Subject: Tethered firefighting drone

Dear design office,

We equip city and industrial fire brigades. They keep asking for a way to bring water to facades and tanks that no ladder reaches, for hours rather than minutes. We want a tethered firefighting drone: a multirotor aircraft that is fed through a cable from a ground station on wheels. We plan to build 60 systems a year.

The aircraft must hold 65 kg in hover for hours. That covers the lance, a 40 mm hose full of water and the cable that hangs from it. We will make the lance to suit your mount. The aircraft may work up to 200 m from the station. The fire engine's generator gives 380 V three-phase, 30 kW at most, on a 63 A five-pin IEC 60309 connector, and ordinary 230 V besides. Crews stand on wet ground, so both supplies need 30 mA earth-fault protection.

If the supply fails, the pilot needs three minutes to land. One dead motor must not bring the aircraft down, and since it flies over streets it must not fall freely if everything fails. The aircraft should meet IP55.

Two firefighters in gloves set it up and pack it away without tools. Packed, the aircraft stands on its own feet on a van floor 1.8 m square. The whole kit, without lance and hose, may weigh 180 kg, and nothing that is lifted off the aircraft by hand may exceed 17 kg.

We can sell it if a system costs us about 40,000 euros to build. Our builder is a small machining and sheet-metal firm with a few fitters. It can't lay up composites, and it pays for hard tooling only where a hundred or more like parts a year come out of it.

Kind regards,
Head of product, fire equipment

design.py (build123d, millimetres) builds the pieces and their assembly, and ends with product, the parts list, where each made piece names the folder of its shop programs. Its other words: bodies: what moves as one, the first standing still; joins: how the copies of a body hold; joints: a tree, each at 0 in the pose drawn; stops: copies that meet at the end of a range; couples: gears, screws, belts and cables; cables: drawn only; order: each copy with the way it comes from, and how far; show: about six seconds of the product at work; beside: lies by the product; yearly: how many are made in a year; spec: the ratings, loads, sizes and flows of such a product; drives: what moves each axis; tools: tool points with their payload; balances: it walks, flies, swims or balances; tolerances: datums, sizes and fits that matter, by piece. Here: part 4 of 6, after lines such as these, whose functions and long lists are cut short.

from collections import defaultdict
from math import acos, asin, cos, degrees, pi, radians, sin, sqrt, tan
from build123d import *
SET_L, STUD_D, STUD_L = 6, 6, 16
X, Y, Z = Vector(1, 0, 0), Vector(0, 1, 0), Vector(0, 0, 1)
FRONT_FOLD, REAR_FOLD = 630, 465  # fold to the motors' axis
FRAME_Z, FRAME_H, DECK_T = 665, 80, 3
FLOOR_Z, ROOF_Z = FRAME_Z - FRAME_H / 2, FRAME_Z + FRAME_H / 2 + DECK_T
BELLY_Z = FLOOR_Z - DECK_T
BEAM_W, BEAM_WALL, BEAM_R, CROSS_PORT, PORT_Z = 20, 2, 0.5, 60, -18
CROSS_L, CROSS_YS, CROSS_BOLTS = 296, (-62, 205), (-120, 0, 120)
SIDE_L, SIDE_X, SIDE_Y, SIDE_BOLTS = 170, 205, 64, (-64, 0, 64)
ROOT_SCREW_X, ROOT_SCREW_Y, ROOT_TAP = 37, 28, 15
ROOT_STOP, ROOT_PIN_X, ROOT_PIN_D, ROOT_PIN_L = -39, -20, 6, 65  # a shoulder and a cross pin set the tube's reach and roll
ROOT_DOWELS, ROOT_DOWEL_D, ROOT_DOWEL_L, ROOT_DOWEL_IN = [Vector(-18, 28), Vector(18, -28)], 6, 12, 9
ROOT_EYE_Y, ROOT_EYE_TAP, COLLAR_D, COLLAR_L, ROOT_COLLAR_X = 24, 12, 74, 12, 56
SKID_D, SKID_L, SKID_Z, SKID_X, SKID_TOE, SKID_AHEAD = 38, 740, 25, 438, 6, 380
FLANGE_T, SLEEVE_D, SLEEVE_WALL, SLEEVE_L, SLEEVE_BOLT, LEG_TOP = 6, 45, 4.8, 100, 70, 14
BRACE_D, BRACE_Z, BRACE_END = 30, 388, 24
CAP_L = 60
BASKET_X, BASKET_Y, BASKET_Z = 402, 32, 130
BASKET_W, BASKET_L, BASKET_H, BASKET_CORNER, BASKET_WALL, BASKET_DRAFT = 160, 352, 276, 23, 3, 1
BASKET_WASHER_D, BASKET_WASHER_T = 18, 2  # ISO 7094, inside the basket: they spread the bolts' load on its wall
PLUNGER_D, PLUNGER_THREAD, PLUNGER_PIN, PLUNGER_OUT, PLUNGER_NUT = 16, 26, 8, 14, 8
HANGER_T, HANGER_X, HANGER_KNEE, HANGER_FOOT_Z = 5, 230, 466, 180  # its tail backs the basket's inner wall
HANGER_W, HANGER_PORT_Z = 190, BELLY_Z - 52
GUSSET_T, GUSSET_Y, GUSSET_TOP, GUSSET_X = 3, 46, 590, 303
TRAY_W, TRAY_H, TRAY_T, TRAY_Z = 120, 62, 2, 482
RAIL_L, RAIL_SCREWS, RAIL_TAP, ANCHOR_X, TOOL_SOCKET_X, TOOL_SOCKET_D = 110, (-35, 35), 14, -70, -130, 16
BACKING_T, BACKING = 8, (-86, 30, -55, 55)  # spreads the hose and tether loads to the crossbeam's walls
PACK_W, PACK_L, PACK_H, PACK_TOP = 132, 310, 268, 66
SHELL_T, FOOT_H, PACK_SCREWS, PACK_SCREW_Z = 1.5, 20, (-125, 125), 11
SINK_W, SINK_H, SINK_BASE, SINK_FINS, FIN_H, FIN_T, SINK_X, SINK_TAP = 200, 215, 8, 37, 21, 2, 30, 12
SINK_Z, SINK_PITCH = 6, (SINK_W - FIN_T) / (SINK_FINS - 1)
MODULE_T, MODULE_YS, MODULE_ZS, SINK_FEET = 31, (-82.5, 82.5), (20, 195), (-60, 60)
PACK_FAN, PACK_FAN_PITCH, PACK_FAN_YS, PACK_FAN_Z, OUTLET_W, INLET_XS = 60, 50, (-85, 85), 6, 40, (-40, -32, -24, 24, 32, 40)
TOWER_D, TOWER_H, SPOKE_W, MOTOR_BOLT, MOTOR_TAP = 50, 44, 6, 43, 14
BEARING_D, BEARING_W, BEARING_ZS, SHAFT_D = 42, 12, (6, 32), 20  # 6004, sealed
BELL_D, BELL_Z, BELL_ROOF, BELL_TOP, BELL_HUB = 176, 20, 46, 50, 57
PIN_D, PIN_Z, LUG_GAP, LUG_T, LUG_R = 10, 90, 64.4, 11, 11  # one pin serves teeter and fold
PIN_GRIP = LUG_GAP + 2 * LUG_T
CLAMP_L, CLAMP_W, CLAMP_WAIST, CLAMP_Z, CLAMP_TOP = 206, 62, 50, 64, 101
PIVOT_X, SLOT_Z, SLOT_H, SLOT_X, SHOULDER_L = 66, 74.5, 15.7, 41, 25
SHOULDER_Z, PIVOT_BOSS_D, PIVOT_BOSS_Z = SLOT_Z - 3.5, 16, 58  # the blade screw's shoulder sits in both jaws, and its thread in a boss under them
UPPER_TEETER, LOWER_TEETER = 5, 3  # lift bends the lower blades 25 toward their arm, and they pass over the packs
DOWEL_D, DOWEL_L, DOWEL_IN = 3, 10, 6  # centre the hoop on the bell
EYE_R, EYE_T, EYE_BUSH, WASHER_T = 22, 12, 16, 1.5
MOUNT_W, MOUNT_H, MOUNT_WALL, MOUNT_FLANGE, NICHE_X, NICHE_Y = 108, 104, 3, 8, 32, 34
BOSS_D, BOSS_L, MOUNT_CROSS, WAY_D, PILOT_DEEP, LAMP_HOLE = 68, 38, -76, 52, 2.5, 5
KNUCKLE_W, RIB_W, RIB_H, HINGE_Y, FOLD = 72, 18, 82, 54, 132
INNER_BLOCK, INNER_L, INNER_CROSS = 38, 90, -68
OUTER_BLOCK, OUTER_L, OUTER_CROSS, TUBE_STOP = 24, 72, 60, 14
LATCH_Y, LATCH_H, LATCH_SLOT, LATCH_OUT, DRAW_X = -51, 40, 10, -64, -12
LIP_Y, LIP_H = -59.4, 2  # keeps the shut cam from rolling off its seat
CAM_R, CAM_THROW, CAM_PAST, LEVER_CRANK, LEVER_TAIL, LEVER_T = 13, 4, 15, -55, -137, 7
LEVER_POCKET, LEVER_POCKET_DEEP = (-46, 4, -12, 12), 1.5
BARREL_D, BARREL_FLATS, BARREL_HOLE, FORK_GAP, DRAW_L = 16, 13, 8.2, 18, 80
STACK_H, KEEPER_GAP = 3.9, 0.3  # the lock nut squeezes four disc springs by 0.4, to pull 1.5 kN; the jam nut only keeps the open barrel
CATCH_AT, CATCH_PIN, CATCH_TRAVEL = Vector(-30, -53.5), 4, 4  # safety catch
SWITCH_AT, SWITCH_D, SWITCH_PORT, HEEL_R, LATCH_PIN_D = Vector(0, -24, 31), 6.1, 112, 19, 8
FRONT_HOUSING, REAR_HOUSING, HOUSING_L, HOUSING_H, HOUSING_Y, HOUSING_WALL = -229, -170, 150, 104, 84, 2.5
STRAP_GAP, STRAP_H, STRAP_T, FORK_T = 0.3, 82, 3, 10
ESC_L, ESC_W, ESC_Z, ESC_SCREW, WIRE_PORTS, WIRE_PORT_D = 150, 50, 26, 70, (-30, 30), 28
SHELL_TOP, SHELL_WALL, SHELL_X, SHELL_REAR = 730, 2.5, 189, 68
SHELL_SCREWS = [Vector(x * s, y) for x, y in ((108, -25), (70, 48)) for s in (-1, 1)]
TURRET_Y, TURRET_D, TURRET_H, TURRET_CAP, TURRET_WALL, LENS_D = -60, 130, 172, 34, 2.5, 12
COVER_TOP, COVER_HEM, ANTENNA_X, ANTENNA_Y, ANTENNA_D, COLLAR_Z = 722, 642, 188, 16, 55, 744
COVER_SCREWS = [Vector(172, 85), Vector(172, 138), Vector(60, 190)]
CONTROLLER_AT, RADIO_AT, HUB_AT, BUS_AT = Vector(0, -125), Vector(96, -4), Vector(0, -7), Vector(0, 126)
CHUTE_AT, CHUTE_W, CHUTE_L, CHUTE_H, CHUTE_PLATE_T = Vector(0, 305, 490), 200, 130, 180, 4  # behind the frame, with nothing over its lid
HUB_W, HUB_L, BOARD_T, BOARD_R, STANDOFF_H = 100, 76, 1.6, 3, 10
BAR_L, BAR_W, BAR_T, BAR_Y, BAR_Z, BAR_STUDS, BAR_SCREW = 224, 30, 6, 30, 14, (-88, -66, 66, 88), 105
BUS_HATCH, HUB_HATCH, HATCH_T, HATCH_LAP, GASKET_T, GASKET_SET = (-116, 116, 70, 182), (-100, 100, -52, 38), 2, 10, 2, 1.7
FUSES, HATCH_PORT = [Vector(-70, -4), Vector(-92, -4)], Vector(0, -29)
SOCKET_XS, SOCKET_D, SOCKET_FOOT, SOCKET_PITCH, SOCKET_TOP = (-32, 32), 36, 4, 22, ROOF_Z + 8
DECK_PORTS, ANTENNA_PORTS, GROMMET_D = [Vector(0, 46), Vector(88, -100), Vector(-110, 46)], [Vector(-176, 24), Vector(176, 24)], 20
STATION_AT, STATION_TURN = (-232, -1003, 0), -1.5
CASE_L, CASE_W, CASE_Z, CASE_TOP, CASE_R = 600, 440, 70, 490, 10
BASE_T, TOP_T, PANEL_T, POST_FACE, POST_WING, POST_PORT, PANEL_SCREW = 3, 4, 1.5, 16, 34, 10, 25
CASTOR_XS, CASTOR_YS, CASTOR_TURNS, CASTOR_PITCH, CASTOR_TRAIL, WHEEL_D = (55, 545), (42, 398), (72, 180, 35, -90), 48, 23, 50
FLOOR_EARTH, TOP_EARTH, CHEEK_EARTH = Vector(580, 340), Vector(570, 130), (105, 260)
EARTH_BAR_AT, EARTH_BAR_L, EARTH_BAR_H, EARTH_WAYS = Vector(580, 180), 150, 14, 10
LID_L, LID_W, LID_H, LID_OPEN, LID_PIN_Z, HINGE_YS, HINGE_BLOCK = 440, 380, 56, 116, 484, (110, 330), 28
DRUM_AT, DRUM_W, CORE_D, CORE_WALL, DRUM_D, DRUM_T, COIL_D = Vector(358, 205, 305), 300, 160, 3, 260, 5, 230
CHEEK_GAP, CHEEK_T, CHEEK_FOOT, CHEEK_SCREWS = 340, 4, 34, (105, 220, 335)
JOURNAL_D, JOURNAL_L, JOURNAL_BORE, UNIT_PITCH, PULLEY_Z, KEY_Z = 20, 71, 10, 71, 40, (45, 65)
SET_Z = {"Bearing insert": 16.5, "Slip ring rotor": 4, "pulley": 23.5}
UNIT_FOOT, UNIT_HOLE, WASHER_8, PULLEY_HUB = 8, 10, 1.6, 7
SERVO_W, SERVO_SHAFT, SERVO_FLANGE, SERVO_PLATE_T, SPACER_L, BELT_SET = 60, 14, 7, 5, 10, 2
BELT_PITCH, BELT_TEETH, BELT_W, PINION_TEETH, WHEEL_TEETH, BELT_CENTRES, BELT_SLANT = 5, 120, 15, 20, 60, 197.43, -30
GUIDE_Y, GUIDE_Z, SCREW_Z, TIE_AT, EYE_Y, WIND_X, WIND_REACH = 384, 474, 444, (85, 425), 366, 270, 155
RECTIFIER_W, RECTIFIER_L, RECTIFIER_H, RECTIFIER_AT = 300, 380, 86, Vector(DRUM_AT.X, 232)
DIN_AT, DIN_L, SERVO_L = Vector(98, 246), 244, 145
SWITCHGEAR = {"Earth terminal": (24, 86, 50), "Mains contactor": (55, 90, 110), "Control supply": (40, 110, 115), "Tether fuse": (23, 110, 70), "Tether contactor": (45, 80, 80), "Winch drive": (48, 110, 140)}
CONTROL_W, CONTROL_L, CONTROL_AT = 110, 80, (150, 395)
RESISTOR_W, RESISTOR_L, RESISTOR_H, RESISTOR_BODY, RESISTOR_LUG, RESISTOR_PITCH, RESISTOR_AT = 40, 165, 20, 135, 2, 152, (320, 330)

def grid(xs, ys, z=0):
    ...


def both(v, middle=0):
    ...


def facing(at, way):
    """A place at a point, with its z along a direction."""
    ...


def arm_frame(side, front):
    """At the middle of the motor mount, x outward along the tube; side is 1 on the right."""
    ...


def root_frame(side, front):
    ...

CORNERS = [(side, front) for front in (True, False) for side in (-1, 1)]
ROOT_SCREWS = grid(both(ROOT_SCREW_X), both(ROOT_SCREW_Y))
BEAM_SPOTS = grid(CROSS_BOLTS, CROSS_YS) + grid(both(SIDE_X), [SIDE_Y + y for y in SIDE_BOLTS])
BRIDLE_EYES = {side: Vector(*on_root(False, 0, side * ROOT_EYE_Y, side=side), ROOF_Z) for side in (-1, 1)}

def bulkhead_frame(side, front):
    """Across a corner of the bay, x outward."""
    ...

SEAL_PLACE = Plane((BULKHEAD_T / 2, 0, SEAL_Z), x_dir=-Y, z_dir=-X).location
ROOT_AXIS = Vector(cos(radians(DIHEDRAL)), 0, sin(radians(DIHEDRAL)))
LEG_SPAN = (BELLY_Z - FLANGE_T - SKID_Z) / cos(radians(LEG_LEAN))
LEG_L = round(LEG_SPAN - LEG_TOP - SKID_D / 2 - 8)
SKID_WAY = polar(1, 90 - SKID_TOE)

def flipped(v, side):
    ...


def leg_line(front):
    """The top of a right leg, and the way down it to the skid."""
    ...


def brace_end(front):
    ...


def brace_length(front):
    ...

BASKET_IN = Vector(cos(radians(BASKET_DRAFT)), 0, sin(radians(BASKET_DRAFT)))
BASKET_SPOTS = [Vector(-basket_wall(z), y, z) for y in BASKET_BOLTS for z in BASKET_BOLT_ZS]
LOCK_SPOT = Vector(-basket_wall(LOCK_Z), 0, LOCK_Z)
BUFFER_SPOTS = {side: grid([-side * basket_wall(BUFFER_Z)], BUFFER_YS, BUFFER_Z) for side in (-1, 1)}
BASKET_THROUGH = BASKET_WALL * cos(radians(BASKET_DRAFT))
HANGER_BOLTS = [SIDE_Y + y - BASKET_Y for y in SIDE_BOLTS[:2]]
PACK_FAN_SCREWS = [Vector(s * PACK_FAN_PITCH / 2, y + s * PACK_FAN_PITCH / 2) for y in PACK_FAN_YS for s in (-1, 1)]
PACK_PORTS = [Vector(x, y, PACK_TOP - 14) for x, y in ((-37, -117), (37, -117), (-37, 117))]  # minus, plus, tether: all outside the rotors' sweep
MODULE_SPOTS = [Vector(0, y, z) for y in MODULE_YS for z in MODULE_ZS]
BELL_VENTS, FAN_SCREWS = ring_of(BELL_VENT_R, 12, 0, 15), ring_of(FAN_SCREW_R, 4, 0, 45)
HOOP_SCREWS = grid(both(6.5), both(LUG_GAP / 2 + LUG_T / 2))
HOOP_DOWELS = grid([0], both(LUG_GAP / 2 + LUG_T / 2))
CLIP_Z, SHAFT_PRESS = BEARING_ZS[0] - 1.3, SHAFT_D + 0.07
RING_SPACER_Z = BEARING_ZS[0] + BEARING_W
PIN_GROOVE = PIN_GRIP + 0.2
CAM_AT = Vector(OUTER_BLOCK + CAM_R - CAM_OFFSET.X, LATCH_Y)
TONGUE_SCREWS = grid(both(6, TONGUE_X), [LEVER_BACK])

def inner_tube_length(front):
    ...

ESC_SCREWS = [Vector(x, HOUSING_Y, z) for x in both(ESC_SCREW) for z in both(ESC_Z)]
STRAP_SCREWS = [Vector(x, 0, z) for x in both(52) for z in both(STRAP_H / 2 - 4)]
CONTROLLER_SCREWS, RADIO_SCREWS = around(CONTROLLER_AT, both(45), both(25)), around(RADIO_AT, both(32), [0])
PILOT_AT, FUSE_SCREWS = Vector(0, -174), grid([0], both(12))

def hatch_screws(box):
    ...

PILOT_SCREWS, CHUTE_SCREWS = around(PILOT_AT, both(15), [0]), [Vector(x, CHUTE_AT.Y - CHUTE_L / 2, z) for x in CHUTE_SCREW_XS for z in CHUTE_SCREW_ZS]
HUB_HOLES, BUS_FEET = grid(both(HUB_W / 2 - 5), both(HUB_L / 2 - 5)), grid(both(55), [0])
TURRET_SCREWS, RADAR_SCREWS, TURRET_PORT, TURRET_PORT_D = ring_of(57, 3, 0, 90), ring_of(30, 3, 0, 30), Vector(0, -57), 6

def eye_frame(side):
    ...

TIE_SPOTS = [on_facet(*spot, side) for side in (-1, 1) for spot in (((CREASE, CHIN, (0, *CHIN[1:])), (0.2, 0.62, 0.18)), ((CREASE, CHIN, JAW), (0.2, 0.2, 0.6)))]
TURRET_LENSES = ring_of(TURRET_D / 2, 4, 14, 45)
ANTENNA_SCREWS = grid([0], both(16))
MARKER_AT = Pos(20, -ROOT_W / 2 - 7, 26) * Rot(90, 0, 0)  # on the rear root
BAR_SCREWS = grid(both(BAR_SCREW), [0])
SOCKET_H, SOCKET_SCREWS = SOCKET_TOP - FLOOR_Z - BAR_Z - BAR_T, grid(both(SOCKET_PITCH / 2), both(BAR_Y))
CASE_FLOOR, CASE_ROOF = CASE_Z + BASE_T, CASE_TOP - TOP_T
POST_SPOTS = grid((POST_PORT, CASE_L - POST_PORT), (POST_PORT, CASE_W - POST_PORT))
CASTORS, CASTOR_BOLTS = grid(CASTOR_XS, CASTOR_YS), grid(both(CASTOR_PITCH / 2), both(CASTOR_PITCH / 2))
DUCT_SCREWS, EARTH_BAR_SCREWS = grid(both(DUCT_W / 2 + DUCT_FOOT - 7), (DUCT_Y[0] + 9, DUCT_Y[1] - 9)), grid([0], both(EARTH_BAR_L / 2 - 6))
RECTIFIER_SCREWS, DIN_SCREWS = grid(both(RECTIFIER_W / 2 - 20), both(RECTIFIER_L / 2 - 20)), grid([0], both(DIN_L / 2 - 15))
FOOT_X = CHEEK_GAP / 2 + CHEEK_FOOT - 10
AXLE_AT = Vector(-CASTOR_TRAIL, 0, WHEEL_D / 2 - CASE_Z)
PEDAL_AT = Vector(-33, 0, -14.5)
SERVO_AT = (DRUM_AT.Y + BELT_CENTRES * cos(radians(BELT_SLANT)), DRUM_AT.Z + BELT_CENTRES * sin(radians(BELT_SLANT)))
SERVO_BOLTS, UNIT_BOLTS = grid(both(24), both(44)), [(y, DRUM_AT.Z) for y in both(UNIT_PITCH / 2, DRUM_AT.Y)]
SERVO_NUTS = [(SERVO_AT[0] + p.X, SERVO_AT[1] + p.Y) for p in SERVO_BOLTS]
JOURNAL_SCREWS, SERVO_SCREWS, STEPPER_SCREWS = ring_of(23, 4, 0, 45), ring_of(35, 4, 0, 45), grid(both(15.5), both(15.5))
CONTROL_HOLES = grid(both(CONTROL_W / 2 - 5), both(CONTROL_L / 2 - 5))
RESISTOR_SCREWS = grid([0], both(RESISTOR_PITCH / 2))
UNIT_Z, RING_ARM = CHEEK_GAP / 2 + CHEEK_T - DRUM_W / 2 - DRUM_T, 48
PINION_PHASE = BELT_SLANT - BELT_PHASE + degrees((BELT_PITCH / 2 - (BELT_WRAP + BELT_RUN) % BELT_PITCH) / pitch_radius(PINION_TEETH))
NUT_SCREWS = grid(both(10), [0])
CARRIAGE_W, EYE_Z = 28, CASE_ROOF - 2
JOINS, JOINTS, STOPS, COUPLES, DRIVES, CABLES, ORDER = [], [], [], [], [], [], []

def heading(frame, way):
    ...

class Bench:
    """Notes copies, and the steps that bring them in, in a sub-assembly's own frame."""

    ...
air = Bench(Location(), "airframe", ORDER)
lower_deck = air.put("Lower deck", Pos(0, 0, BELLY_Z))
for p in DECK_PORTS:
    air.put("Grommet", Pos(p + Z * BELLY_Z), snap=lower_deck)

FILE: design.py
for y in CROSS_YS:
    cross_beam = air.put("Cross beam", Pos(0, y, FRAME_Z))
    for p in grid(both(CROSS_PORT), [y], FRAME_Z + PORT_Z):
        for way in (Y, -Y):
            air.put("Beam grommet", facing(p + way * (BEAM_W / 2 - BEAM_WALL), way), way, 20, snap=cross_beam)
for x in both(SIDE_X):
    air.put("Side beam", Pos(x, SIDE_Y, FRAME_Z) * Rot(0, 0, 90))
air.fasten("Crush sleeve", [p + Z * FLOOR_Z for p in BEAM_SPOTS], Z, FRAME_H + 5)
ROOTS, LEG_PLACES = {}, {}
for side, front in CORNERS:
    corner = air.at(bulkhead_frame(side, front))
    bulkhead = corner.put("Bulkhead", glue=lower_deck)  # polyurethane sealant, which also beds the beams on both decks
    corner.put("Lead seal", SEAL_PLACE, -X, 20, snap=bulkhead)
    root = air.aside(root_frame(side, front))
    ROOTS[side, front] = root.put("Root socket")
    for way in (Z, -Z):
        for p in ROOT_DOWELS:
            root.put("Root dowel", facing(p + way * (FRAME_H / 2 - ROOT_DOWEL_IN), way), way, 15, press=ROOTS[side, front])
    air.mount(root, f"root {len(ROOTS)}", Z, 100)
    top, way = (flipped(v, side) for v in leg_line(front))
    LEG_PLACES[side, front] = Plane(top, x_dir=way.cross(Z).cross(way), z_dir=way).location
    weldment = air.aside()
    flange = weldment.put("Leg flange", root_frame(side, front) * Pos(0, 0, BELLY_Z - FLANGE_T - FRAME_Z))
    weldment.put("Leg sleeve", LEG_PLACES[side, front], -Z, weld=flange)  # TIG
    air.mount(weldment, f"leg socket {len(ROOTS)}", -Z, 60)
    for y in both(ROOT_SCREW_Y):
        air.at(root_frame(side, front)).fasten("Hex bolt M6x20, thread lock", grid(both(ROOT_SCREW_X), [y], BELLY_Z - FLANGE_T - FRAME_Z), -Z, 21, Y * 2 * y)

# What lies between the decks
floor, belly = air.at(Pos(0, 0, FLOOR_Z)), air.at(Pos(0, 0, BELLY_Z))
belly.put("Pilot camera", Pos(PILOT_AT), -Z)
floor.fasten("Button screw M4x10, nylon patch", PILOT_SCREWS, Z)
for piece, at, screws in (("Flight controller", CONTROLLER_AT, CONTROLLER_SCREWS), ("Radio", RADIO_AT, RADIO_SCREWS), *(("Avionics fuse", at, [at + p for p in FUSE_SCREWS]) for at in FUSES)):
    floor.put(piece, Pos(at))
    belly.fasten("Button screw M4x10, nylon patch", screws, -Z)


def fit_board(bench, piece, spots):
    bench.fasten("Standoff", spots, Z)
    bench.put(piece, Pos(0, 0, STANDOFF_H), travel=40)
    bench.fasten("Cap screw M3x6", [p + Z * (STANDOFF_H + BOARD_T) for p in spots], Z)


fit_board(floor.at(Pos(HUB_AT)), "Hub board", HUB_HOLES)
bus = floor.at(Pos(BUS_AT))
bus.put("Bus carrier")
bus.fasten("Tapping screw 3.5x13", [p - Z * DECK_T for p in BUS_FEET], -Z)
BARS = [bus.at(Pos(0, y, BAR_Z) * Rot(0, 0, 180 if y > 0 else 0)) for y in both(BAR_Y)]
for bar in BARS:
    bar.put("Busbar")
    bar.fasten("Tapping screw 3.5x13", [p + Z * BAR_T for p in BAR_SCREWS], Z)

# Upper deck, hangers and crossbeam
upper_deck = air.put("Upper deck", Pos(0, 0, ROOF_Z - DECK_T), travel=150)
for p in ANTENNA_PORTS:
    air.put("Grommet", Pos(p + Z * (ROOF_Z - DECK_T)), snap=upper_deck)
for side, front in CORNERS:
    air.at(root_frame(side, front)).fasten("Button screw M6x16, thread lock", [p + Z * (ROOF_Z - FRAME_Z) for p in ROOT_SCREWS], Z)
for p in BRIDLE_EYES.values():
    air.put("Bridle eye", Pos(p) * Rot(0, 0, 90), travel=30)
SIDES = {side: Pos(0, BASKET_Y, 0) * Rot(0, 0, 90 - 90 * side) for side in (-1, 1)}
carrier = air.aside()
crossbeam = carrier.put("Crossbeam", Pos(0, BASKET_Y, TRAY_Z))
HANGERS = {}
for side, place in SIDES.items():
    bracket = carrier.aside(place)
    HANGERS[side] = bracket.put("Hanger")
    for y in both(GUSSET_Y):
        bracket.put("Hanger gusset", Pos(0, y, 0), X + Z, weld=HANGERS[side])  # TIG
    carrier.at(place).mount(bracket, f"{'left' if side < 0 else 'right'} hanger", X, 100)
    JOINS.append([crossbeam, HANGERS[side], "weld"])  # TIG, a 3 fillet round the channel, in a jig that holds the hangers' bolt holes
under = carrier.at(Pos(0, BASKET_Y, TRAY_Z))
under.put("Lance rail", way=-Z)
under.put("Rail backing", Pos(0, 0, TRAY_T))
under.fasten("Button screw M6x20, thread lock", grid([0], RAIL_SCREWS, TRAY_T + BACKING_T), Z)
tether_eye = under.put("Tether eye", Pos(X * ANCHOR_X) * Rot(180, 0, 0), -Z, 30)
tether_grip = under.copy("Tether grip", Pos(ANCHOR_X, 0, -23))
under.steps.append({"put": [tether_grip], "in_place": "opened"})
JOINS.append([tether_grip, tether_eye, "linked"])
under.put("Tool socket", facing(X * TOOL_SOCKET_X, -Z), -Z, clamp=crossbeam)
under.put("Tether socket", facing(-X * ANCHOR_X, -Z), -Z, clamp=crossbeam)
BASKETS, PACK_PINS = {}, {}

for side, place in SIDES.items():
    hang = carrier.at(place)
    if side > 0:
        hang.put("Hanger grommet", facing(Vector(HANGER_X - HANGER_T, 0, HANGER_PORT_Z), X), X, 20, snap=HANGERS[side])
    tub = hang.at(Pos(BASKET_X, 0, BASKET_Z))
    BASKETS[side] = tub.put("Basket", way=X)
    tub.fasten("Basket washer", [p + BASKET_IN * BASKET_THROUGH for p in BASKET_SPOTS], BASKET_IN)
    tub.bolt("Button screw M5x20", "Lock nut M5", [p + BASKET_IN * (BASKET_THROUGH + BASKET_WASHER_T) for p in BASKET_SPOTS], BASKET_IN, BASKET_WASHER_T + BASKET_WALL + HANGER_T)
    for wall, spots in BUFFER_SPOTS.items():
        inward = flipped(BASKET_IN, wall)
        for p in spots:
            tub.put("Pack buffer", facing(p + inward * BASKET_THROUGH, inward), inward, 10, Z * 80, snap=BASKETS[side])
    lock, pin = tub.aside(facing(LOCK_SPOT - BASKET_IN * PLUNGER_OUT, -BASKET_IN)), f"{'left' if side < 0 else 'right'} pack lock"
    plunger = [lock.copy("Plunger body"), lock.copy("Plunger pin", body=pin)]
    lock.step(plunger, Z, 50)
    lock.put("Plunger nut", Pos(0, 0, HANGER_T - PLUNGER_OUT), -Z, 40)
    lock.joint(pin, "airframe", Vector(), Z, "slide", range=[0, PLUNGER_PIN], holds_by=plunger)
    tub.mount(lock, pin, -BASKET_IN, 40)
    tub.fasten("Plunger nut", [LOCK_SPOT + BASKET_IN * BASKET_THROUGH], BASKET_IN, 20, Z * 150)
    PACK_PINS[side] = {plunger[1]: heading(lock.frame, Z * PLUNGER_PIN)}
air.mount(carrier, "basket carrier", -Z, 200)
hung = [p for p in BEAM_SPOTS if abs(p.X) == SIDE_X and p.Y - BASKET_Y < max(HANGER_BOLTS) + 1]
for side in SIDES:
    air.bolt("Cap screw M5x100", "Lock nut M5", [p + Z * ROOF_Z for p in hung if p.X * side > 0], Z, ROOF_Z - BELLY_Z + HANGER_T, Vector(-side * 130, -330))
chute = air.aside()
chute.put("Chute plate", Pos(0, 0, BELLY_Z))
chute.put("Parachute", Pos(CHUTE_AT), Y)
chute.fasten("Button screw M4x10, nylon patch", [p - Y * CHUTE_PLATE_T for p in CHUTE_SCREWS], -Y)
air.mount(chute, "parachute", Y, 200)
aft = grid(CROSS_BOLTS, CROSS_YS[1:])
air.bolt("Cap screw M5x100", "Lock nut M5", [p + Z * ROOF_Z for p in aft], Z, ROOF_Z - BELLY_Z + CHUTE_PLATE_T)
air.bolt("Cap screw M5x100", "Lock nut M5", [p + Z * ROOF_Z for p in BEAM_SPOTS if p not in hung + aft], Z, ROOF_Z - BELLY_Z)

# Undercarriage: the legs slide up through the braces' tees, the skids through the tees at their feet
SKID_TEES = defaultdict(list)
for front, end in ((True, "Front"), (False, "Rear")):
    brace, tees = air.aside(), {}
    bar = brace.put(f"{end} brace", facing(Vector(-brace_length(front) / 2, brace_end(front).Y, BRACE_Z), X))
    if front:
        brace.put("Work lamp", Pos(0, brace_end(front).Y, BRACE_Z), X, 330, clamp=bar)
    for side in (-1, 1):
        way = flipped(leg_line(front)[1], side)
        place = Plane(flipped(brace_end(front), side), x_dir=way.cross(-X * side).cross(way), z_dir=way).location
        tees[side] = brace.put(f"{end} brace tee", place, X * side, glue=bar)
    air.mount(brace, f"{end.lower()} brace", -Y if front else Y, 200)
    for side in (-1, 1):
        down = air.at(LEG_PLACES[side, front])
        leg = down.put("Leg", Pos(0, 0, LEG_TOP), Z, LEG_L, glue=tees[side])
        down.bolt("Button screw M5x55", "Lock nut M5", [Vector(0, SLEEVE_D / 2, SLEEVE_BOLT)], Y, SLEEVE_D)
        top, way, run = (flipped(v, side) for v in (*leg_line(front), SKID_WAY))
        SKID_TEES[side].append(air.put(f"{end} skid tee", Plane(top + way * LEG_SPAN, x_dir=run.cross(-way).cross(run), z_dir=run).location, way, 80, glue=leg))
for side in (-1, 1):
    runner = air.at(facing(Vector(side * SKID_X, 0, SKID_Z), flipped(SKID_WAY, side)))
    skid = runner.put("Skid", Pos(0, 0, -SKID_AHEAD), Z, SKID_L, glue=SKID_TEES[side])
    for way, end in ((Z, SKID_L - SKID_AHEAD), (-Z, SKID_AHEAD)):
        runner.put("Skid cap", facing(way * end, way), way, CAP_L, press=skid)

# Converter in the right basket, battery in the left
PACKS = {side: air.at(SIDES[side] * Pos(BASKET_X, 0, BASKET_Z + BASKET_WALL)) for side in (-1, 1)}
converter = PACKS[1].aside()
converter_foot = converter.put("Converter foot")
for turn in (0, 180):
    stage = converter.aside(Rot(0, 0, turn) * Pos(SINK_X, 0, SINK_Z))
    stage.put("Heat sink")
    stage.put("Power module", way=X)
    stage.fasten("Cap screw M4x12", [p + X * 5 for p in MODULE_SPOTS], X)
    converter.mount(stage, f"power stage {turn // 180 + 1}", Z, 60)
converter.fasten("Sunk screw M4x16, nylon patch", grid(both(SINK_X - SINK_BASE / 2), SINK_FEET), -Z)
head = converter.aside(Pos(0, 0, PACK_H))
converter_lid = head.put("Converter lid")
for piece, p in zip(("Output terminal", "Output terminal", "Tether terminal"), PACK_PORTS):
    head.put(piece, Pos(p), clamp=converter_lid)
for y in PACK_FAN_YS:
    head.put("Converter fan", Pos(0, y, PACK_FAN_Z - 25), -Z)
head.fasten("Tapping screw 3.5x35", [p + Z * (PACK_FAN_Z - 25) for p in PACK_FAN_SCREWS], -Z, 45)
for turn in (0, 180):
    half = converter.at(Rot(0, 0, turn))
    half.put("Converter shell", way=X)
    half.fasten("Tapping screw 3.5x9.5", grid([PACK_W / 2], PACK_SCREWS, PACK_SCREW_Z), X)
converter.mount(head, "converter head", Z, 60)
for way in (X, -X):
    converter.fasten("Tapping screw 3.5x9.5", grid([way.X * PACK_W / 2], PACK_SCREWS, PACK_H - PACK_SCREW_Z), way)
air.mount(converter, "converter", Z, 290)
ORDER[-1]["aside"] = PACK_PINS[1]
JOINS.append([converter_foot, BASKETS[1], "rests"])
PACKS[-1].put("Battery", Pos(0, 0, PACK_H), Z, 290, rests=BASKETS[-1])
ORDER[-1]["aside"] = PACK_PINS[-1]

# Arms: name, and for the upper and the lower rotor the blades' angle to the arm and their tip about the teeter pin
ARMS = {(-1, True): ("front left", (7, 4.5), (4, 2.5)), (1, True): ("front right", (10, 2.5), (3, -1.5)),
        (-1, False): ("rear left", (-4, -3), (-4.5, -2.5)), (1, False): ("rear right", (2.5, -1), (9, 1))}
AHEAD = {"front left": "front right", "front right": "rear right", "rear right": "rear left", "rear left": "front left"}
ROTORS, TIPS, ARM_BENCHES = {}, {}, {}


def pin_joint(bench, at, way, clip_from):
    """The common pin, from the side that way points to, and its clip."""
    pin = bench.fasten("Hinge pin", [at + way * PIN_GRIP / 2], way, 100)[0]
    place = Plane(at - way * (PIN_GROOVE - PIN_GRIP / 2 + 0.02), x_dir=-clip_from, z_dir=-way).location
    bench.put("E-clip", place, clip_from, 20, snap=pin)


def build_motor(outer, name, upper, hand, angle, tip):
    """One motor with its rotor head, built aside; outer stands at the motor's foot."""
    flip, teeter = (1, UPPER_TEETER) if upper else (-1, LOWER_TEETER)
    motor = outer.aside()
    base = motor.put("Motor base")
    stator = motor.put("Stator", glue=base)
    inner_rings = []
    for z, way in zip(BEARING_ZS, (-Z, Z)):
        if inner_rings:
            motor.at(body=name).put("Bearing spacer", Pos(0, 0, RING_SPACER_Z), travel=40)
        rings = motor.copy("Bearing outer ring", Pos(0, 0, z)), motor.copy("Bearing inner ring", Pos(0, 0, z), name)
        motor.step(rings, way, 40)
        JOINS.append([rings[0], base, "press"])
        inner_rings.append(rings[1])
    rotor = motor.aside(Rot(0, 0, flip * angle), name)
    bell = rotor.put("Motor bell")
    shaft = rotor.put("Motor shaft", press=bell)
    magnets = rotor.put("Magnet ring", Pos(0, 0, BELL_Z), -Z, glue=bell)
    rotor.put("Upper fan ring" if upper else "Lower fan ring")
    rotor.fasten("Tapping screw 3.5x13", [p + Z * BELL_ROOF for p in FAN_SCREWS], -Z)
    head = rotor.aside()
    hoop = head.put("Hoop")
    pad = head.put("Teeter pad", way=-Z, glue=hoop)
    for p in HOOP_DOWELS:
        head.put("Hoop dowel", Pos(p + Z * (BELL_TOP + DOWEL_IN - DOWEL_L)), -Z, 12, press=hoop)
    seesaw = head.aside(Pos(0, 0, PIN_Z) * Rot(0, -flip * tip, 0) * Pos(0, 0, -PIN_Z), f"{name} teeter")
    clamp = seesaw.put("Blade clamp")
    for way in (Y, -Y):
        seesaw.put("Flanged bush", facing(Z * PIN_Z + way * CLAMP_W / 2, way), way, 20, press=clamp)
    head.mount(seesaw, f"{name} clamp", -Z, 70)
    pin_joint(head, Z * PIN_Z, Y, Z)
    rotor.mount(head, f"{name} head", Z, 40)
    rotor.fasten("Button screw M5x16, thread lock", [p + Z * BELL_ROOF for p in HOOP_SCREWS], -Z)
    rotor.put("Shaft washer", Pos(0, 0, TOWER_H), -Z, 60)
    motor.mount(rotor, f"{name} bell", Z, 60)  # pressed by the shaft's head, with the anvil on the lower inner ring: the spacer backs the upper one
    JOINS.extend([ring, shaft, "press"] for ring in inner_rings)
    motor.at(body=name).put("Circlip", Pos(0, 0, CLIP_Z + 0.05), -Z, 20, snap=shaft)
    outer.mount(motor, f"{name} motor", Z, 30)
    for y in both(MOTOR_BOLT):
        outer.fasten("Hex bolt M6x20, thread lock", grid(both(MOTOR_BOLT), [y], -MOUNT_FLANGE), -Z, 21, Y * 3 * y)
    outer.joint(name, outer.body, Vector(), Z * flip * hand)
    rotor.joint(f"{name} teeter", name, Z * PIN_Z, -Y * flip, range=[-teeter - tip, teeter - tip], holds_by=[pad, clamp])
    DRIVES.append({"joint": name, "by": [stator, magnets], "rated": 24, "peak": 45, "speed": 13200})
    ROTORS[name], TIPS[name] = (seesaw, flip, hand, outer), tip
    return {name: hand * (90 - angle), f"{name} teeter": -tip, f"{name} blade 1": flip * -90, f"{name} blade 2": flip * 90}  # blades folded along the arm


for (side, front), (name, *poses) in ARMS.items():
    end, fold, housing = ("Front", FRONT_FOLD, FRONT_HOUSING) if front else ("Rear", REAR_FOLD, REAR_HOUSING)
    arm = arm_frame(side, front)  # every hinge lies on its +y side: the four arms fold the same way round the frame
    handed = arm * Rot(90 - 90 * side, 0, 0)  # the controllers lie on its +y side
    folding, drawing, lever, catch = f"{name} fold", f"{name} draw bolt", f"{name} latch", f"{name} catch"
    inner = air.aside(arm * Pos(-fold, 0, 0))
    inner_knuckle = inner.put("Inner knuckle")
    inner.put("Lock switch", facing(SWITCH_AT - X * 0.5, -X), X, 40, glue=inner_knuckle)
    inner.put("Lock switch", facing(CATCH_AT - Z * LATCH_SLOT / 2, -Z), -Z, 40, glue=inner_knuckle)
    keeper = inner.at(Pos(CATCH_AT + Z * LATCH_H / 2))
    plunger = [keeper.copy("Catch body"), keeper.copy("Catch pin", body=catch)]
    keeper.step(plunger, Z, 40)
    pipe = inner.put(f"{end} inner tube", Plane(-X * TUBE_STOP, x_dir=Y, z_dir=-X).location, -X, glue=[inner_knuckle, ROOTS[side, front]])
    inner.bolt("Cap screw M6x90", "Lock nut M6", [Vector(INNER_CROSS, 0, RIB_H / 2)], Z, RIB_H)
    inner.put("Tube collar", facing(X * (ROOT_COLLAR_X - ROOT_STOP - TUBE_STOP - inner_tube_length(front)), X), -X, 120, glue=pipe)
    air.at(arm).mount(inner, f"{name} inner arm", X, 110)
    outward = Y * side * (1 if front else -1)
    air.at(root_frame(side, front)).put("Root pin", Plane(ROOT_AXIS * ROOT_PIN_X - outward * ROOT_PIN_L / 2, x_dir=X, z_dir=outward).location, outward, 70, press=ROOTS[side, front])

    outer = air.aside(handed, folding)
    pipe = outer.put(f"{end} outer tube")
    outer.put("Blade fork", Pos(housing - HOUSING_L / 2 - FORK_T, 0, 0), X, 400, glue=pipe)
    saddle = outer.at(Pos(housing, 0, 0))
    saddle.put("Controller housing", way=Y, clamp=pipe)
    saddle.put("Housing strap", way=-Y, clamp=pipe)
    saddle.fasten("Tapping screw 3.5x13", [p - Y * (STRAP_GAP + STRAP_T) for p in STRAP_SCREWS], -Y)
    for z in both(ESC_Z):
        outer.put("Motor controller", Pos(housing, HOUSING_Y, z), Y, 50)
    outer.fasten("Tapping screw 3.5x13", [p + Vector(housing, 3) for p in ESC_SCREWS], Y)
    joint = Bench(arm * Pos(-fold, 0, 0), folding, outer.steps)
    joint.put("Tube collar", facing(X * OUTER_L, X), -X, 90, glue=pipe)
    outer_knuckle = joint.put("Outer knuckle", way=-X, glue=pipe)
    joint.bolt("Cap screw M6x90", "Lock nut M6", [Vector(OUTER_CROSS, 0, RIB_H / 2)], Z, RIB_H)
    for way in (Z, -Z):
        joint.put("Flanged bush", facing(Y * HINGE_Y + way * CLAMP_W / 2, way), way, 30, press=outer_knuckle)
    lit = outer.at(Rot(180 if front else 0, 0, 0))  # the lamps look forward and aft
    mount = lit.put("Motor mount", way=X, glue=pipe)
    outer.bolt("Cap screw M6x80", "Lock nut M6", [Vector(MOUNT_CROSS, -BOSS_D / 2, 0)], -Y, BOSS_D)
    spin, stowed = 1 if (side < 0) == front else -1, {"lid": -LID_OPEN}
    for upper, (angle, tip) in zip((True, False), poses):
        foot = Bench(arm_frame(side, front) * Rot(0 if upper else 180, 0, 0) * Pos(0, 0, MOUNT_H / 2), folding, outer.steps)
        stowed |= build_motor(foot, f"{name} {'upper' if upper else 'lower'} rotor", upper, spin if upper else -spin, angle, tip)
    stowed |= {f"{AHEAD[name]} {level} rotor": 90 for level in ("upper", "lower")}  # it folds in toward the next arm, whose rotors are turned across first
    lit.put("Arm lamp", way=X + Y, travel=40, glue=mount)
    air.at(handed).mount(outer, f"{name} outer arm", X, 60)

    hinge = air.at(arm * Pos(-fold, 0, 0))
    pin_joint(hinge, Y * HINGE_Y, Z, Y)
    latch = hinge.aside(body=drawing)
    cam = latch.at(body=lever).put("Latch lever")
    latch.put("Latch barrel", Pos(CAM_AT))
    draw = latch.aside()
    draw.put("Draw bolt", Pos(DRAW_X, LATCH_Y, 0))
    draw.put("Jam nut", facing(CAM_AT - X * (BARREL_FLATS / 2 + KEEPER_GAP), -X), X, 40)  # with thread lock
    latch.mount(draw, f"{name} draw set", -X, 36, Y * 60)
    handle = latch.at(body=lever)
    tongue = handle.put("Latch tongue", travel=40)
    handle.fasten("Button screw M4x12, nylon patch", [p - Y * (LEVER_T - LEVER_POCKET_DEEP) for p in TONGUE_SCREWS], -Y)
    latch.put("Latch spring", facing(CAM_AT + X * BARREL_FLATS / 2, X), X, 30)
    latch.fasten("Lock nut M8", [CAM_AT + X * (BARREL_FLATS / 2 + STACK_H)], X)
    hinge.mount(latch, f"{name} latch set", X, LIP_H + 0.3, -Y * 50)
    ORDER[-1]["aside"] = {plunger[1]: heading(hinge.frame, Z * CATCH_TRAVEL)}
    hinge.put("Latch pin", Pos(DRAW_X, LATCH_Y, -LATCH_H / 2), Z, 50, press=inner_knuckle)
    freed = {catch: CATCH_TRAVEL, lever: 120}
    hinge.joint(catch, "airframe", CATCH_AT, Z, "slide", range=[0, CATCH_TRAVEL], holds_by=plunger)
    hinge.joint(drawing, "airframe", Vector(DRAW_X, LATCH_Y), -Z, range=[0, 135], after=freed, holds_by="hand")
    hinge.joint(lever, drawing, CAM_AT, Z, range=[0, 139], after={catch: CATCH_TRAVEL}, holds_by=[tongue, plunger[1]])  # shut, the cam also stands past centre
    hinge.joint(folding, "airframe", Y * HINGE_Y, Z, range=[0, FOLD], after={**stowed, **freed, drawing: 45}, holds_by=[cam, outer_knuckle])
    STOPS.extend({"joint": folding, "at": at, "between": [outer_knuckle, inner_knuckle]} for at in (0, FOLD))
    STOPS.append({"joint": lever, "at": 0, "between": [cam, inner_knuckle]})
    ARM_BENCHES[side, front] = (name, hinge, outer, lit)

# Lugs, power sockets, hatches, covers and nose
for bar in BARS:
    bar.step([bar.copy("Cable lug", Pos(x, 0, BAR_T)) for x in BAR_STUDS], Z, 80)
    bar.fasten("Terminal screw", grid(BAR_STUDS, [0], BAR_T + 2.5), Z, 80)
INLETS = {side: bus.at(Pos(x, 0, BAR_Z + BAR_T)) for side, x in zip((-1, 1), SOCKET_XS)}  # both the same way round: plus is the rear bar
SOCKETS = {}
for side, inlet in INLETS.items():
    SOCKETS[side] = inlet.put("Power socket")
    inlet.fasten("Terminal screw", [p + Z * SOCKET_FOOT for p in SOCKET_SCREWS], Z, 80)
for kind, box in (("Bus", BUS_HATCH), ("Hub", HUB_HATCH)):
    air.put(f"{kind} gasket", Pos(0, 0, ROOF_Z), travel=30)
    hatch_cover = air.put(f"{kind} hatch", Pos(0, 0, ROOF_Z + GASKET_SET), travel=30)
    air.fasten("Button screw M3x8, nylon patch", [p + Z * (ROOF_Z + GASKET_SET + HATCH_T) for p in hatch_screws(box)], Z)
air.put("Beam grommet", Pos(HATCH_PORT + Z * (ROOF_Z + GASKET_SET)), travel=20, snap=hatch_cover)
for side, inlet in INLETS.items():
    inlet.put("Power plug" if side < 0 else "Converter plug", Pos(0, 0, SOCKET_H), press=SOCKETS[side])  # a push fit with a thumb latch
for side, piece in ((-1, "Left cover"), (1, "Right cover")):
    shoulder = air.aside()
    cover = shoulder.put(piece)
    seat = shoulder.at(Pos(side * ANTENNA_X, ANTENNA_Y, COLLAR_Z - 4))
    seat.put("Satellite antenna")
    seat.fasten("Button screw M4x10, nylon patch", [p - Z * 3 for p in ANTENNA_SCREWS], -Z)
    marker = shoulder.at(root_frame(side, False) * Pos(MARKER_AT.position.X, side * MARKER_AT.position.Y, MARKER_AT.position.Z) * Rot(90 * side, 0, 0))
    marker.put("Rear camera", glue=cover)
    air.mount(shoulder, piece.lower(), Z, 100)
    air.fasten("Button screw M3x8, nylon patch", [flipped(p, side) + Z * (ROOF_Z + 4) for p in COVER_SCREWS], Z)
nose = air.aside()
nose_shell = nose.put("Nose shell")
for at, way in TIE_SPOTS:
    nose.put("Tie mount", facing(at - way * SHELL_WALL, way), -way, 20)
    nose.fasten("Tapping screw 3.5x9.5", [at], way)
for side in (-1, 1):
    eye = nose.at(eye_frame(side))
    eye.put("Side camera", glue=eye.put("Camera pod", glue=nose_shell))
turret = nose.aside(Pos(0, TURRET_Y, SHELL_TOP))
radome = turret.put("Radome")
turret.put("Radar", Pos(0, 0, 4), travel=200)
turret.fasten("Button screw M4x10, nylon patch", RADAR_SCREWS, -Z)
turret_cap = turret.put("Turret cap", Pos(0, 0, TURRET_H), glue=radome)
for p in TURRET_LENSES:
    turret.at(facing(p + Z * TURRET_H, Vector(p.X, p.Y))).put("Turret camera", travel=30, glue=turret_cap)
nose.mount(turret, "turret", Z, 30)
nose.fasten("Tapping screw 3.5x13", [p + Vector(0, TURRET_Y, SHELL_TOP - SHELL_WALL) for p in TURRET_SCREWS], -Z)
air.mount(nose, "nose", Z, 200)
air.fasten("Button screw M3x8, nylon patch", [p + Z * (ROOF_Z + 4) for p in SHELL_SCREWS], Z, 40)

# Blades go on last
for name, (seesaw, flip, hand, _) in ROTORS.items():
    for k in (1, 2):
        grip = Bench(seesaw.frame * Rot(0, 0, 180 * k) * Pos(PIVOT_X, 0, SLOT_Z), seesaw.body, ORDER)
        wing = f"{name} blade {k}"
        piece = "Blade CCW" if hand > 0 else "Blade CW"
        shells = grip.aside(Pos(0, 0, WASHER_T + EYE_T / 2) * Rot(90 - 90 * flip, 0, 0), wing)
        leaves = [shells.put(f"{piece} underside")]
        leaves.append(shells.put(piece, travel=30, glue=leaves[0]))  # toughened methacrylate; the blades are then paired by their moment
        shells.put("Blade bush", Pos(0, 0, -EYE_T / 2), travel=20, glue=leaves)
        grip.put("Blade washer", way=X, travel=60)
        grip.mount(shells, wing, Y, 250)
        washer = grip.put("Blade washer", Pos(0, 0, WASHER_T + EYE_T), Y, 50)
        grip.put("Blade spring", Pos(0, 0, 2 * WASHER_T + EYE_T), Y, 50)
        grip.put("Blade screw, thread lock", Pos(0, 0, SHOULDER_Z - SLOT_Z), travel=50)
        grip.joint(wing, seesaw.body, Vector(), Z, range=[-90, 90], after={"lid": -LID_OPEN, seesaw.body: -TIPS[name]}, holds_by=[washer, leaves[flip > 0]])

# Ground station
STATION = Pos(STATION_AT) * Rot(0, 0, STATION_TURN)
case = Bench(STATION, "airframe")
EARTHS = defaultdict(list)


def earth(bench, sheet, name, at, inward, thick, toward):
    """A stud pressed in from outside, with its tag and nut."""
    bench.put("Earth stud", facing(at, inward), -inward, 20, press=sheet)
    seat = bench.at(Plane(at + inward * thick, x_dir=toward, z_dir=inward).location)
    seat.put("Earth tag", travel=20)
    seat.fasten("Lock nut M6", [Z], Z, 20)
    EARTHS[name].append(seat.via((23, 0, 3.8), X))


base_plate = case.put("Base plate", Pos(0, 0, CASE_Z))
earth(case, base_plate, "Base", FLOOR_EARTH + Z * CASE_Z, Z, BASE_T, -Y)
earth_bar = case.at(Pos(EARTH_BAR_AT + Z * CASE_FLOOR))
earth_bar.put("Earth bar")
earth_bar.fasten("Button screw M4x10, nylon patch", [p - Z * BASE_T for p in EARTH_BAR_SCREWS], -Z)
gear = case.at(Pos(DIN_AT + Z * CASE_FLOOR))
floor_rail = gear.put("DIN rail")
for p in DIN_SCREWS:
    gear.put("Clinch nut M4", facing(p - Z * BASE_T, -Z), -Z, 10, press=base_plate)
gear.fasten("Button screw M4x6, thread lock", [p + Z for p in DIN_SCREWS], Z)
GEAR, along = {}, 1 - DIN_L / 2
for piece, (width, _, high) in SWITCHGEAR.items():
    gear.put(piece, Pos(0, along, 0), Y, DIN_L, clamp=floor_rail)  # it slides on from the rear end
    GEAR[piece] = DIN_AT + Vector(0, along + width / 2, CASE_FLOOR + high - 20)
    along += width + 1
for k, (at, turn) in enumerate(zip(CASTORS, CASTOR_TURNS), 1):
    castor, swivel, wheel = case.at(Pos(at + Z * CASE_Z)), f"castor {k}", f"wheel {k}"
    fork = castor.at(Rot(0, 0, turn), swivel)
    kind = "Braked castor" if at.Y > CASE_W / 2 else "Castor"
    parts = [castor.copy(f"{kind} plate"), fork.copy(f"{kind} fork"), fork.copy(f"{kind} wheel", body=wheel)]
    if kind == "Braked castor":  # the two at the back
        parts.append(fork.copy("Brake pedal", body=f"brake {k}"))
    castor.step(parts, -Z, 40)
    for p in CASTOR_BOLTS:
        castor.fasten("Button screw M6x16, thread lock", [p - Z * 2], -Z, 17, p * 3)
    castor.fasten("Lock nut M6", [p + Z * BASE_T for p in CASTOR_BOLTS], Z)
    fork.joint(swivel, "airframe", Vector(), Z)
    fork.joint(wheel, swivel, AXLE_AT, Y)
    if parts[3:]:
        fork.joint(f"brake {k}", swivel, PEDAL_AT, -Y, range=[0, 15], holds_by=parts[1::2])
rectifier = case.put("Rectifier", Pos(RECTIFIER_AT + Z * CASE_FLOOR))
intake = case.at(Pos(RECTIFIER_AT.X, 0, CASE_FLOOR))
intake.put("Intake duct")
intake.bolt("Button screw M4x10", "Lock nut M4", [p - Z * BASE_T for p in DUCT_SCREWS], -Z, BASE_T + PANEL_T)
case.put("Drip tray", Pos(RECTIFIER_AT + Z * (CASE_FLOOR + RECTIFIER_H)), glue=rectifier)  # foam tape
case.fasten("Button screw M5x10, thread lock", [RECTIFIER_AT + p + Z * CASE_Z for p in RECTIFIER_SCREWS], -Z)


def set_screw(bench, shaft_d, hub):
    bench.fasten("Set screw, thread lock", [Vector(-shaft_d / 2 - SET_L, 0, SET_Z[hub])], -X, 120)


def fit_cheek(piece, side, nuts):
    plate = winch.aside(Pos(DRUM_AT.X + side * CHEEK_GAP / 2, 0, 0))
    name = plate.put(piece)
    for nut, spots in nuts.items():
        for y, z in spots:
            plate.put(nut, facing(Vector(0, y, z), -X * side), -X * side, 10, press=name)  # clinched: the sheet flows into an undercut of the shank
    earth(plate, name, piece, Vector(0, *CHEEK_EARTH), X * side, CHEEK_T, -Z)
    winch.mount(plate, piece.lower(), X * side, 100)
    return name


winch = case.aside()
ENDS = {side: Plane(DRUM_AT + X * side * (DRUM_W / 2 + DRUM_T), x_dir=Y, z_dir=X * side).location for side in (-1, 1)}
drum = winch.at(body="drum")
drum_core = drum.put("Drum core", Plane(DRUM_AT - X * DRUM_W / 2, x_dir=Y, z_dir=X).location)
for side in ENDS:
    drum.at(ENDS[side]).put("Drum flange", Pos(0, 0, -DRUM_T), weld=drum_core)  # TIG
JOURNALS = {}
for side in ENDS:
    hub = drum.at(ENDS[side])
    JOURNALS[side] = hub.put("Drum journal")
    hub.fasten("Button screw M5x12, thread lock", [p + Z * 6 for p in JOURNAL_SCREWS], Z)
coil = drum.copy("Tether coil", facing(DRUM_AT - X * (DRUM_W / 2 - 5), X))
winch.steps.append({"put": [coil], "in_place": "wound"})
JOINS.append([coil, drum_core, "linked"])
rod_spots = {side: [Vector(DRUM_AT.X + side * (CHEEK_GAP / 2 + CHEEK_T), y, z) for y, z in ((GUIDE_Y, GUIDE_Z), TIE_AT)] for side in ENDS}
fit_cheek("Left cheek", -1, {"Clinch nut M8": UNIT_BOLTS})
for p in rod_spots[-1]:
    winch.put("Guide rod", facing(p + X * CHEEK_T, X), Z)
winch.fasten("Button screw M5x12, thread lock", rod_spots[-1], -X)
screw_frame = Plane((DRUM_AT.X - CHEEK_GAP / 2 - CHEEK_T, GUIDE_Y, SCREW_Z), x_dir=Y, z_dir=X).location
feed = winch.at(screw_frame)
wind_motor = [feed.copy("Wind stepper"), feed.copy("Lead screw", body="lead screw")]
feed.step(wind_motor, -Z, 400)
feed.fasten("Cap screw M3x8", [p + Z * CHEEK_T for p in STEPPER_SCREWS], Z)
slider = winch.aside(Pos(WIND_X, 0, 0), "level wind")
carriage = slider.put("Wind carriage")
nut_seat = slider.at(Plane((-CARRIAGE_W / 2, GUIDE_Y, SCREW_Z), x_dir=Y, z_dir=X).location)
lead_nut = nut_seat.put("Lead nut", way=-Z)
nut_seat.fasten("Tapping screw 3.5x13", [p - Z * 3.5 for p in NUT_SCREWS], -Z)
slider.put("Fairlead", Pos(0, EYE_Y, EYE_Z), glue=carriage)
winch.mount(slider, "level wind", X, 320)
right_cheek = fit_cheek("Right cheek", 1, {"Clinch nut M8": UNIT_BOLTS, "Clinch nut M5": SERVO_NUTS})
winch.fasten("Button screw M5x12, thread lock", rod_spots[1], X)
feed.put("End bush", Pos(0, 0, CHEEK_GAP + 2 * CHEEK_T), press=right_cheek)
for side in ENDS:
    unit = winch.at(ENDS[side] * Pos(0, 0, UNIT_Z))
    insert = unit.copy("Bearing insert", body="drum")
    unit.step([unit.copy("Bearing housing"), insert], Z, 70)
    set_screw(unit.at(body="drum"), JOURNAL_D, "Bearing insert")
    unit.fasten("Washer M8", grid(both(UNIT_PITCH / 2), [0], UNIT_FOOT), Z)
    unit.fasten("Button screw M8x20, thread lock", grid(both(UNIT_PITCH / 2), [0], UNIT_FOOT + WASHER_8), Z)
ring = winch.at(ENDS[-1] * Rot(0, 0, 180))
slip_ring = [ring.copy("Slip ring stator"), ring.copy("Slip ring rotor", Pos(0, 0, PULLEY_Z), "drum")]
ring.step(slip_ring, Z, 70)
set_screw(ring.at(Pos(0, 0, PULLEY_Z), "drum"), JOURNAL_D, "Slip ring rotor")
ring.fasten("Button screw M4x40, thread lock", [Vector(0, -RING_ARM, PULLEY_Z + 11)], Z, 60)
SERVO_X = DRUM_AT.X + CHEEK_GAP / 2 + CHEEK_T + SPACER_L
seat = winch.at(Plane((SERVO_X, *SERVO_AT), x_dir=Y, z_dir=X).location)
servo = seat.aside()
servo.put("Servo plate")
winch_motor = [servo.copy("Winch servo"), servo.copy("Servo shaft", Rot(0, 0, PINION_PHASE), "servo shaft")]
servo.step(winch_motor, -Z, 60)
servo.fasten("Cap screw M5x12, thread lock", [p - Z * SERVO_FLANGE for p in SERVO_SCREWS], -Z, 120)
pinion = servo.at(Pos(0, 0, PULLEY_Z - UNIT_Z - SPACER_L + BELT_W + 5) * Rot(0, 0, PINION_PHASE) * Rot(180, 0, 0), "servo shaft")
servo_pulley = pinion.put("Servo pulley", way=-Z, travel=50)
set_screw(pinion, SERVO_SHAFT, "pulley")
servo.fasten("Servo spacer", SERVO_BOLTS, -Z)
seat.mount(servo, "servo", Z, SERVO_L + 20)
seat.fasten("Button screw M5x25, thread lock", [p + Z * SERVO_PLATE_T for p in SERVO_BOLTS], Z)
driven = drum.at(ENDS[1])
driven.put("Parallel key", way=X, travel=20, press=JOURNALS[1])
drum_pulley = driven.put("Drum pulley", Pos(0, 0, PULLEY_Z), travel=50)
set_screw(driven.at(Pos(0, 0, PULLEY_Z)), JOURNAL_D, "pulley")
belt = winch.copy("Winch belt", ENDS[1] * Pos(0, 0, PULLEY_Z + 2.5) * Rot(0, 0, BELT_SLANT))
winch.steps.append({"put": [belt], "in_place": "wound"})

CONTROL = Plane((DRUM_AT.X - CHEEK_GAP / 2 - CHEEK_T, *CONTROL_AT), x_dir=-Y, z_dir=-X).location
fit_board(winch.at(CONTROL), "Control board", CONTROL_HOLES)
resistor = winch.at(Plane((DRUM_AT.X - CHEEK_GAP / 2 - CHEEK_T, *RESISTOR_AT), x_dir=-Y, z_dir=-X).location)
resistor.put("Braking resistor", travel=40)
resistor.fasten("Button screw M4x6, thread lock", [p + Z * RESISTOR_LUG for p in RESISTOR_SCREWS], Z)
case.mount(winch, "winch", Z, 300)
case.bolt("Button screw M5x16", "Lock nut M5", grid(both(FOOT_X, DRUM_AT.X), CHEEK_SCREWS, CASE_Z), -Z, BASE_T + CHEEK_T)
case.joint("drum", "airframe", DRUM_AT, X)
case.joint("servo shaft", "airframe", Vector(0, *SERVO_AT), X)
case.joint("level wind", "airframe", Vector(WIND_X, GUIDE_Y, GUIDE_Z), X, "slide", range=[DRUM_AT.X - WIND_REACH - WIND_X + 5.4, DRUM_AT.X + WIND_REACH - WIND_X])
case.joint("lead screw", "airframe", Vector(DRUM_AT.X, GUIDE_Y, SCREW_Z), X)
COUPLES.append({"follows": "servo shaft", "drive": "drum", "between": [servo_pulley, drum_pulley], "belt": belt})
COUPLES.append({"follows": "lead screw", "drive": "level wind", "ratio": -45, "between": [wind_motor[1], lead_nut], "unit": True})
DRIVES.append({"joint": "drum", "by": winch_motor, "rated": 3.8, "peak": 11, "speed": 2160, "brake": True})
DRIVES.append({"joint": "level wind", "by": wind_motor, "rated": 100, "peak": 120, "speed": 40})

for turn, corner in enumerate([(0, 0), (CASE_L, 0), (CASE_L, CASE_W), (0, CASE_W)]):
    case.put("Corner post", Pos(*corner, 0) * Rot(0, 0, 90 * turn), travel=450)
case.fasten("Button screw M5x16", [p + Z * CASE_Z for p in POST_SPOTS], -Z)


def fit_in_panel(bench, piece, at, thick, nut="Panel nut"):
    bench.put(piece, Pos(at), travel=60)
    bench.fasten(nut, [at - Z * thick], -Z, 60)


WALLS = {}
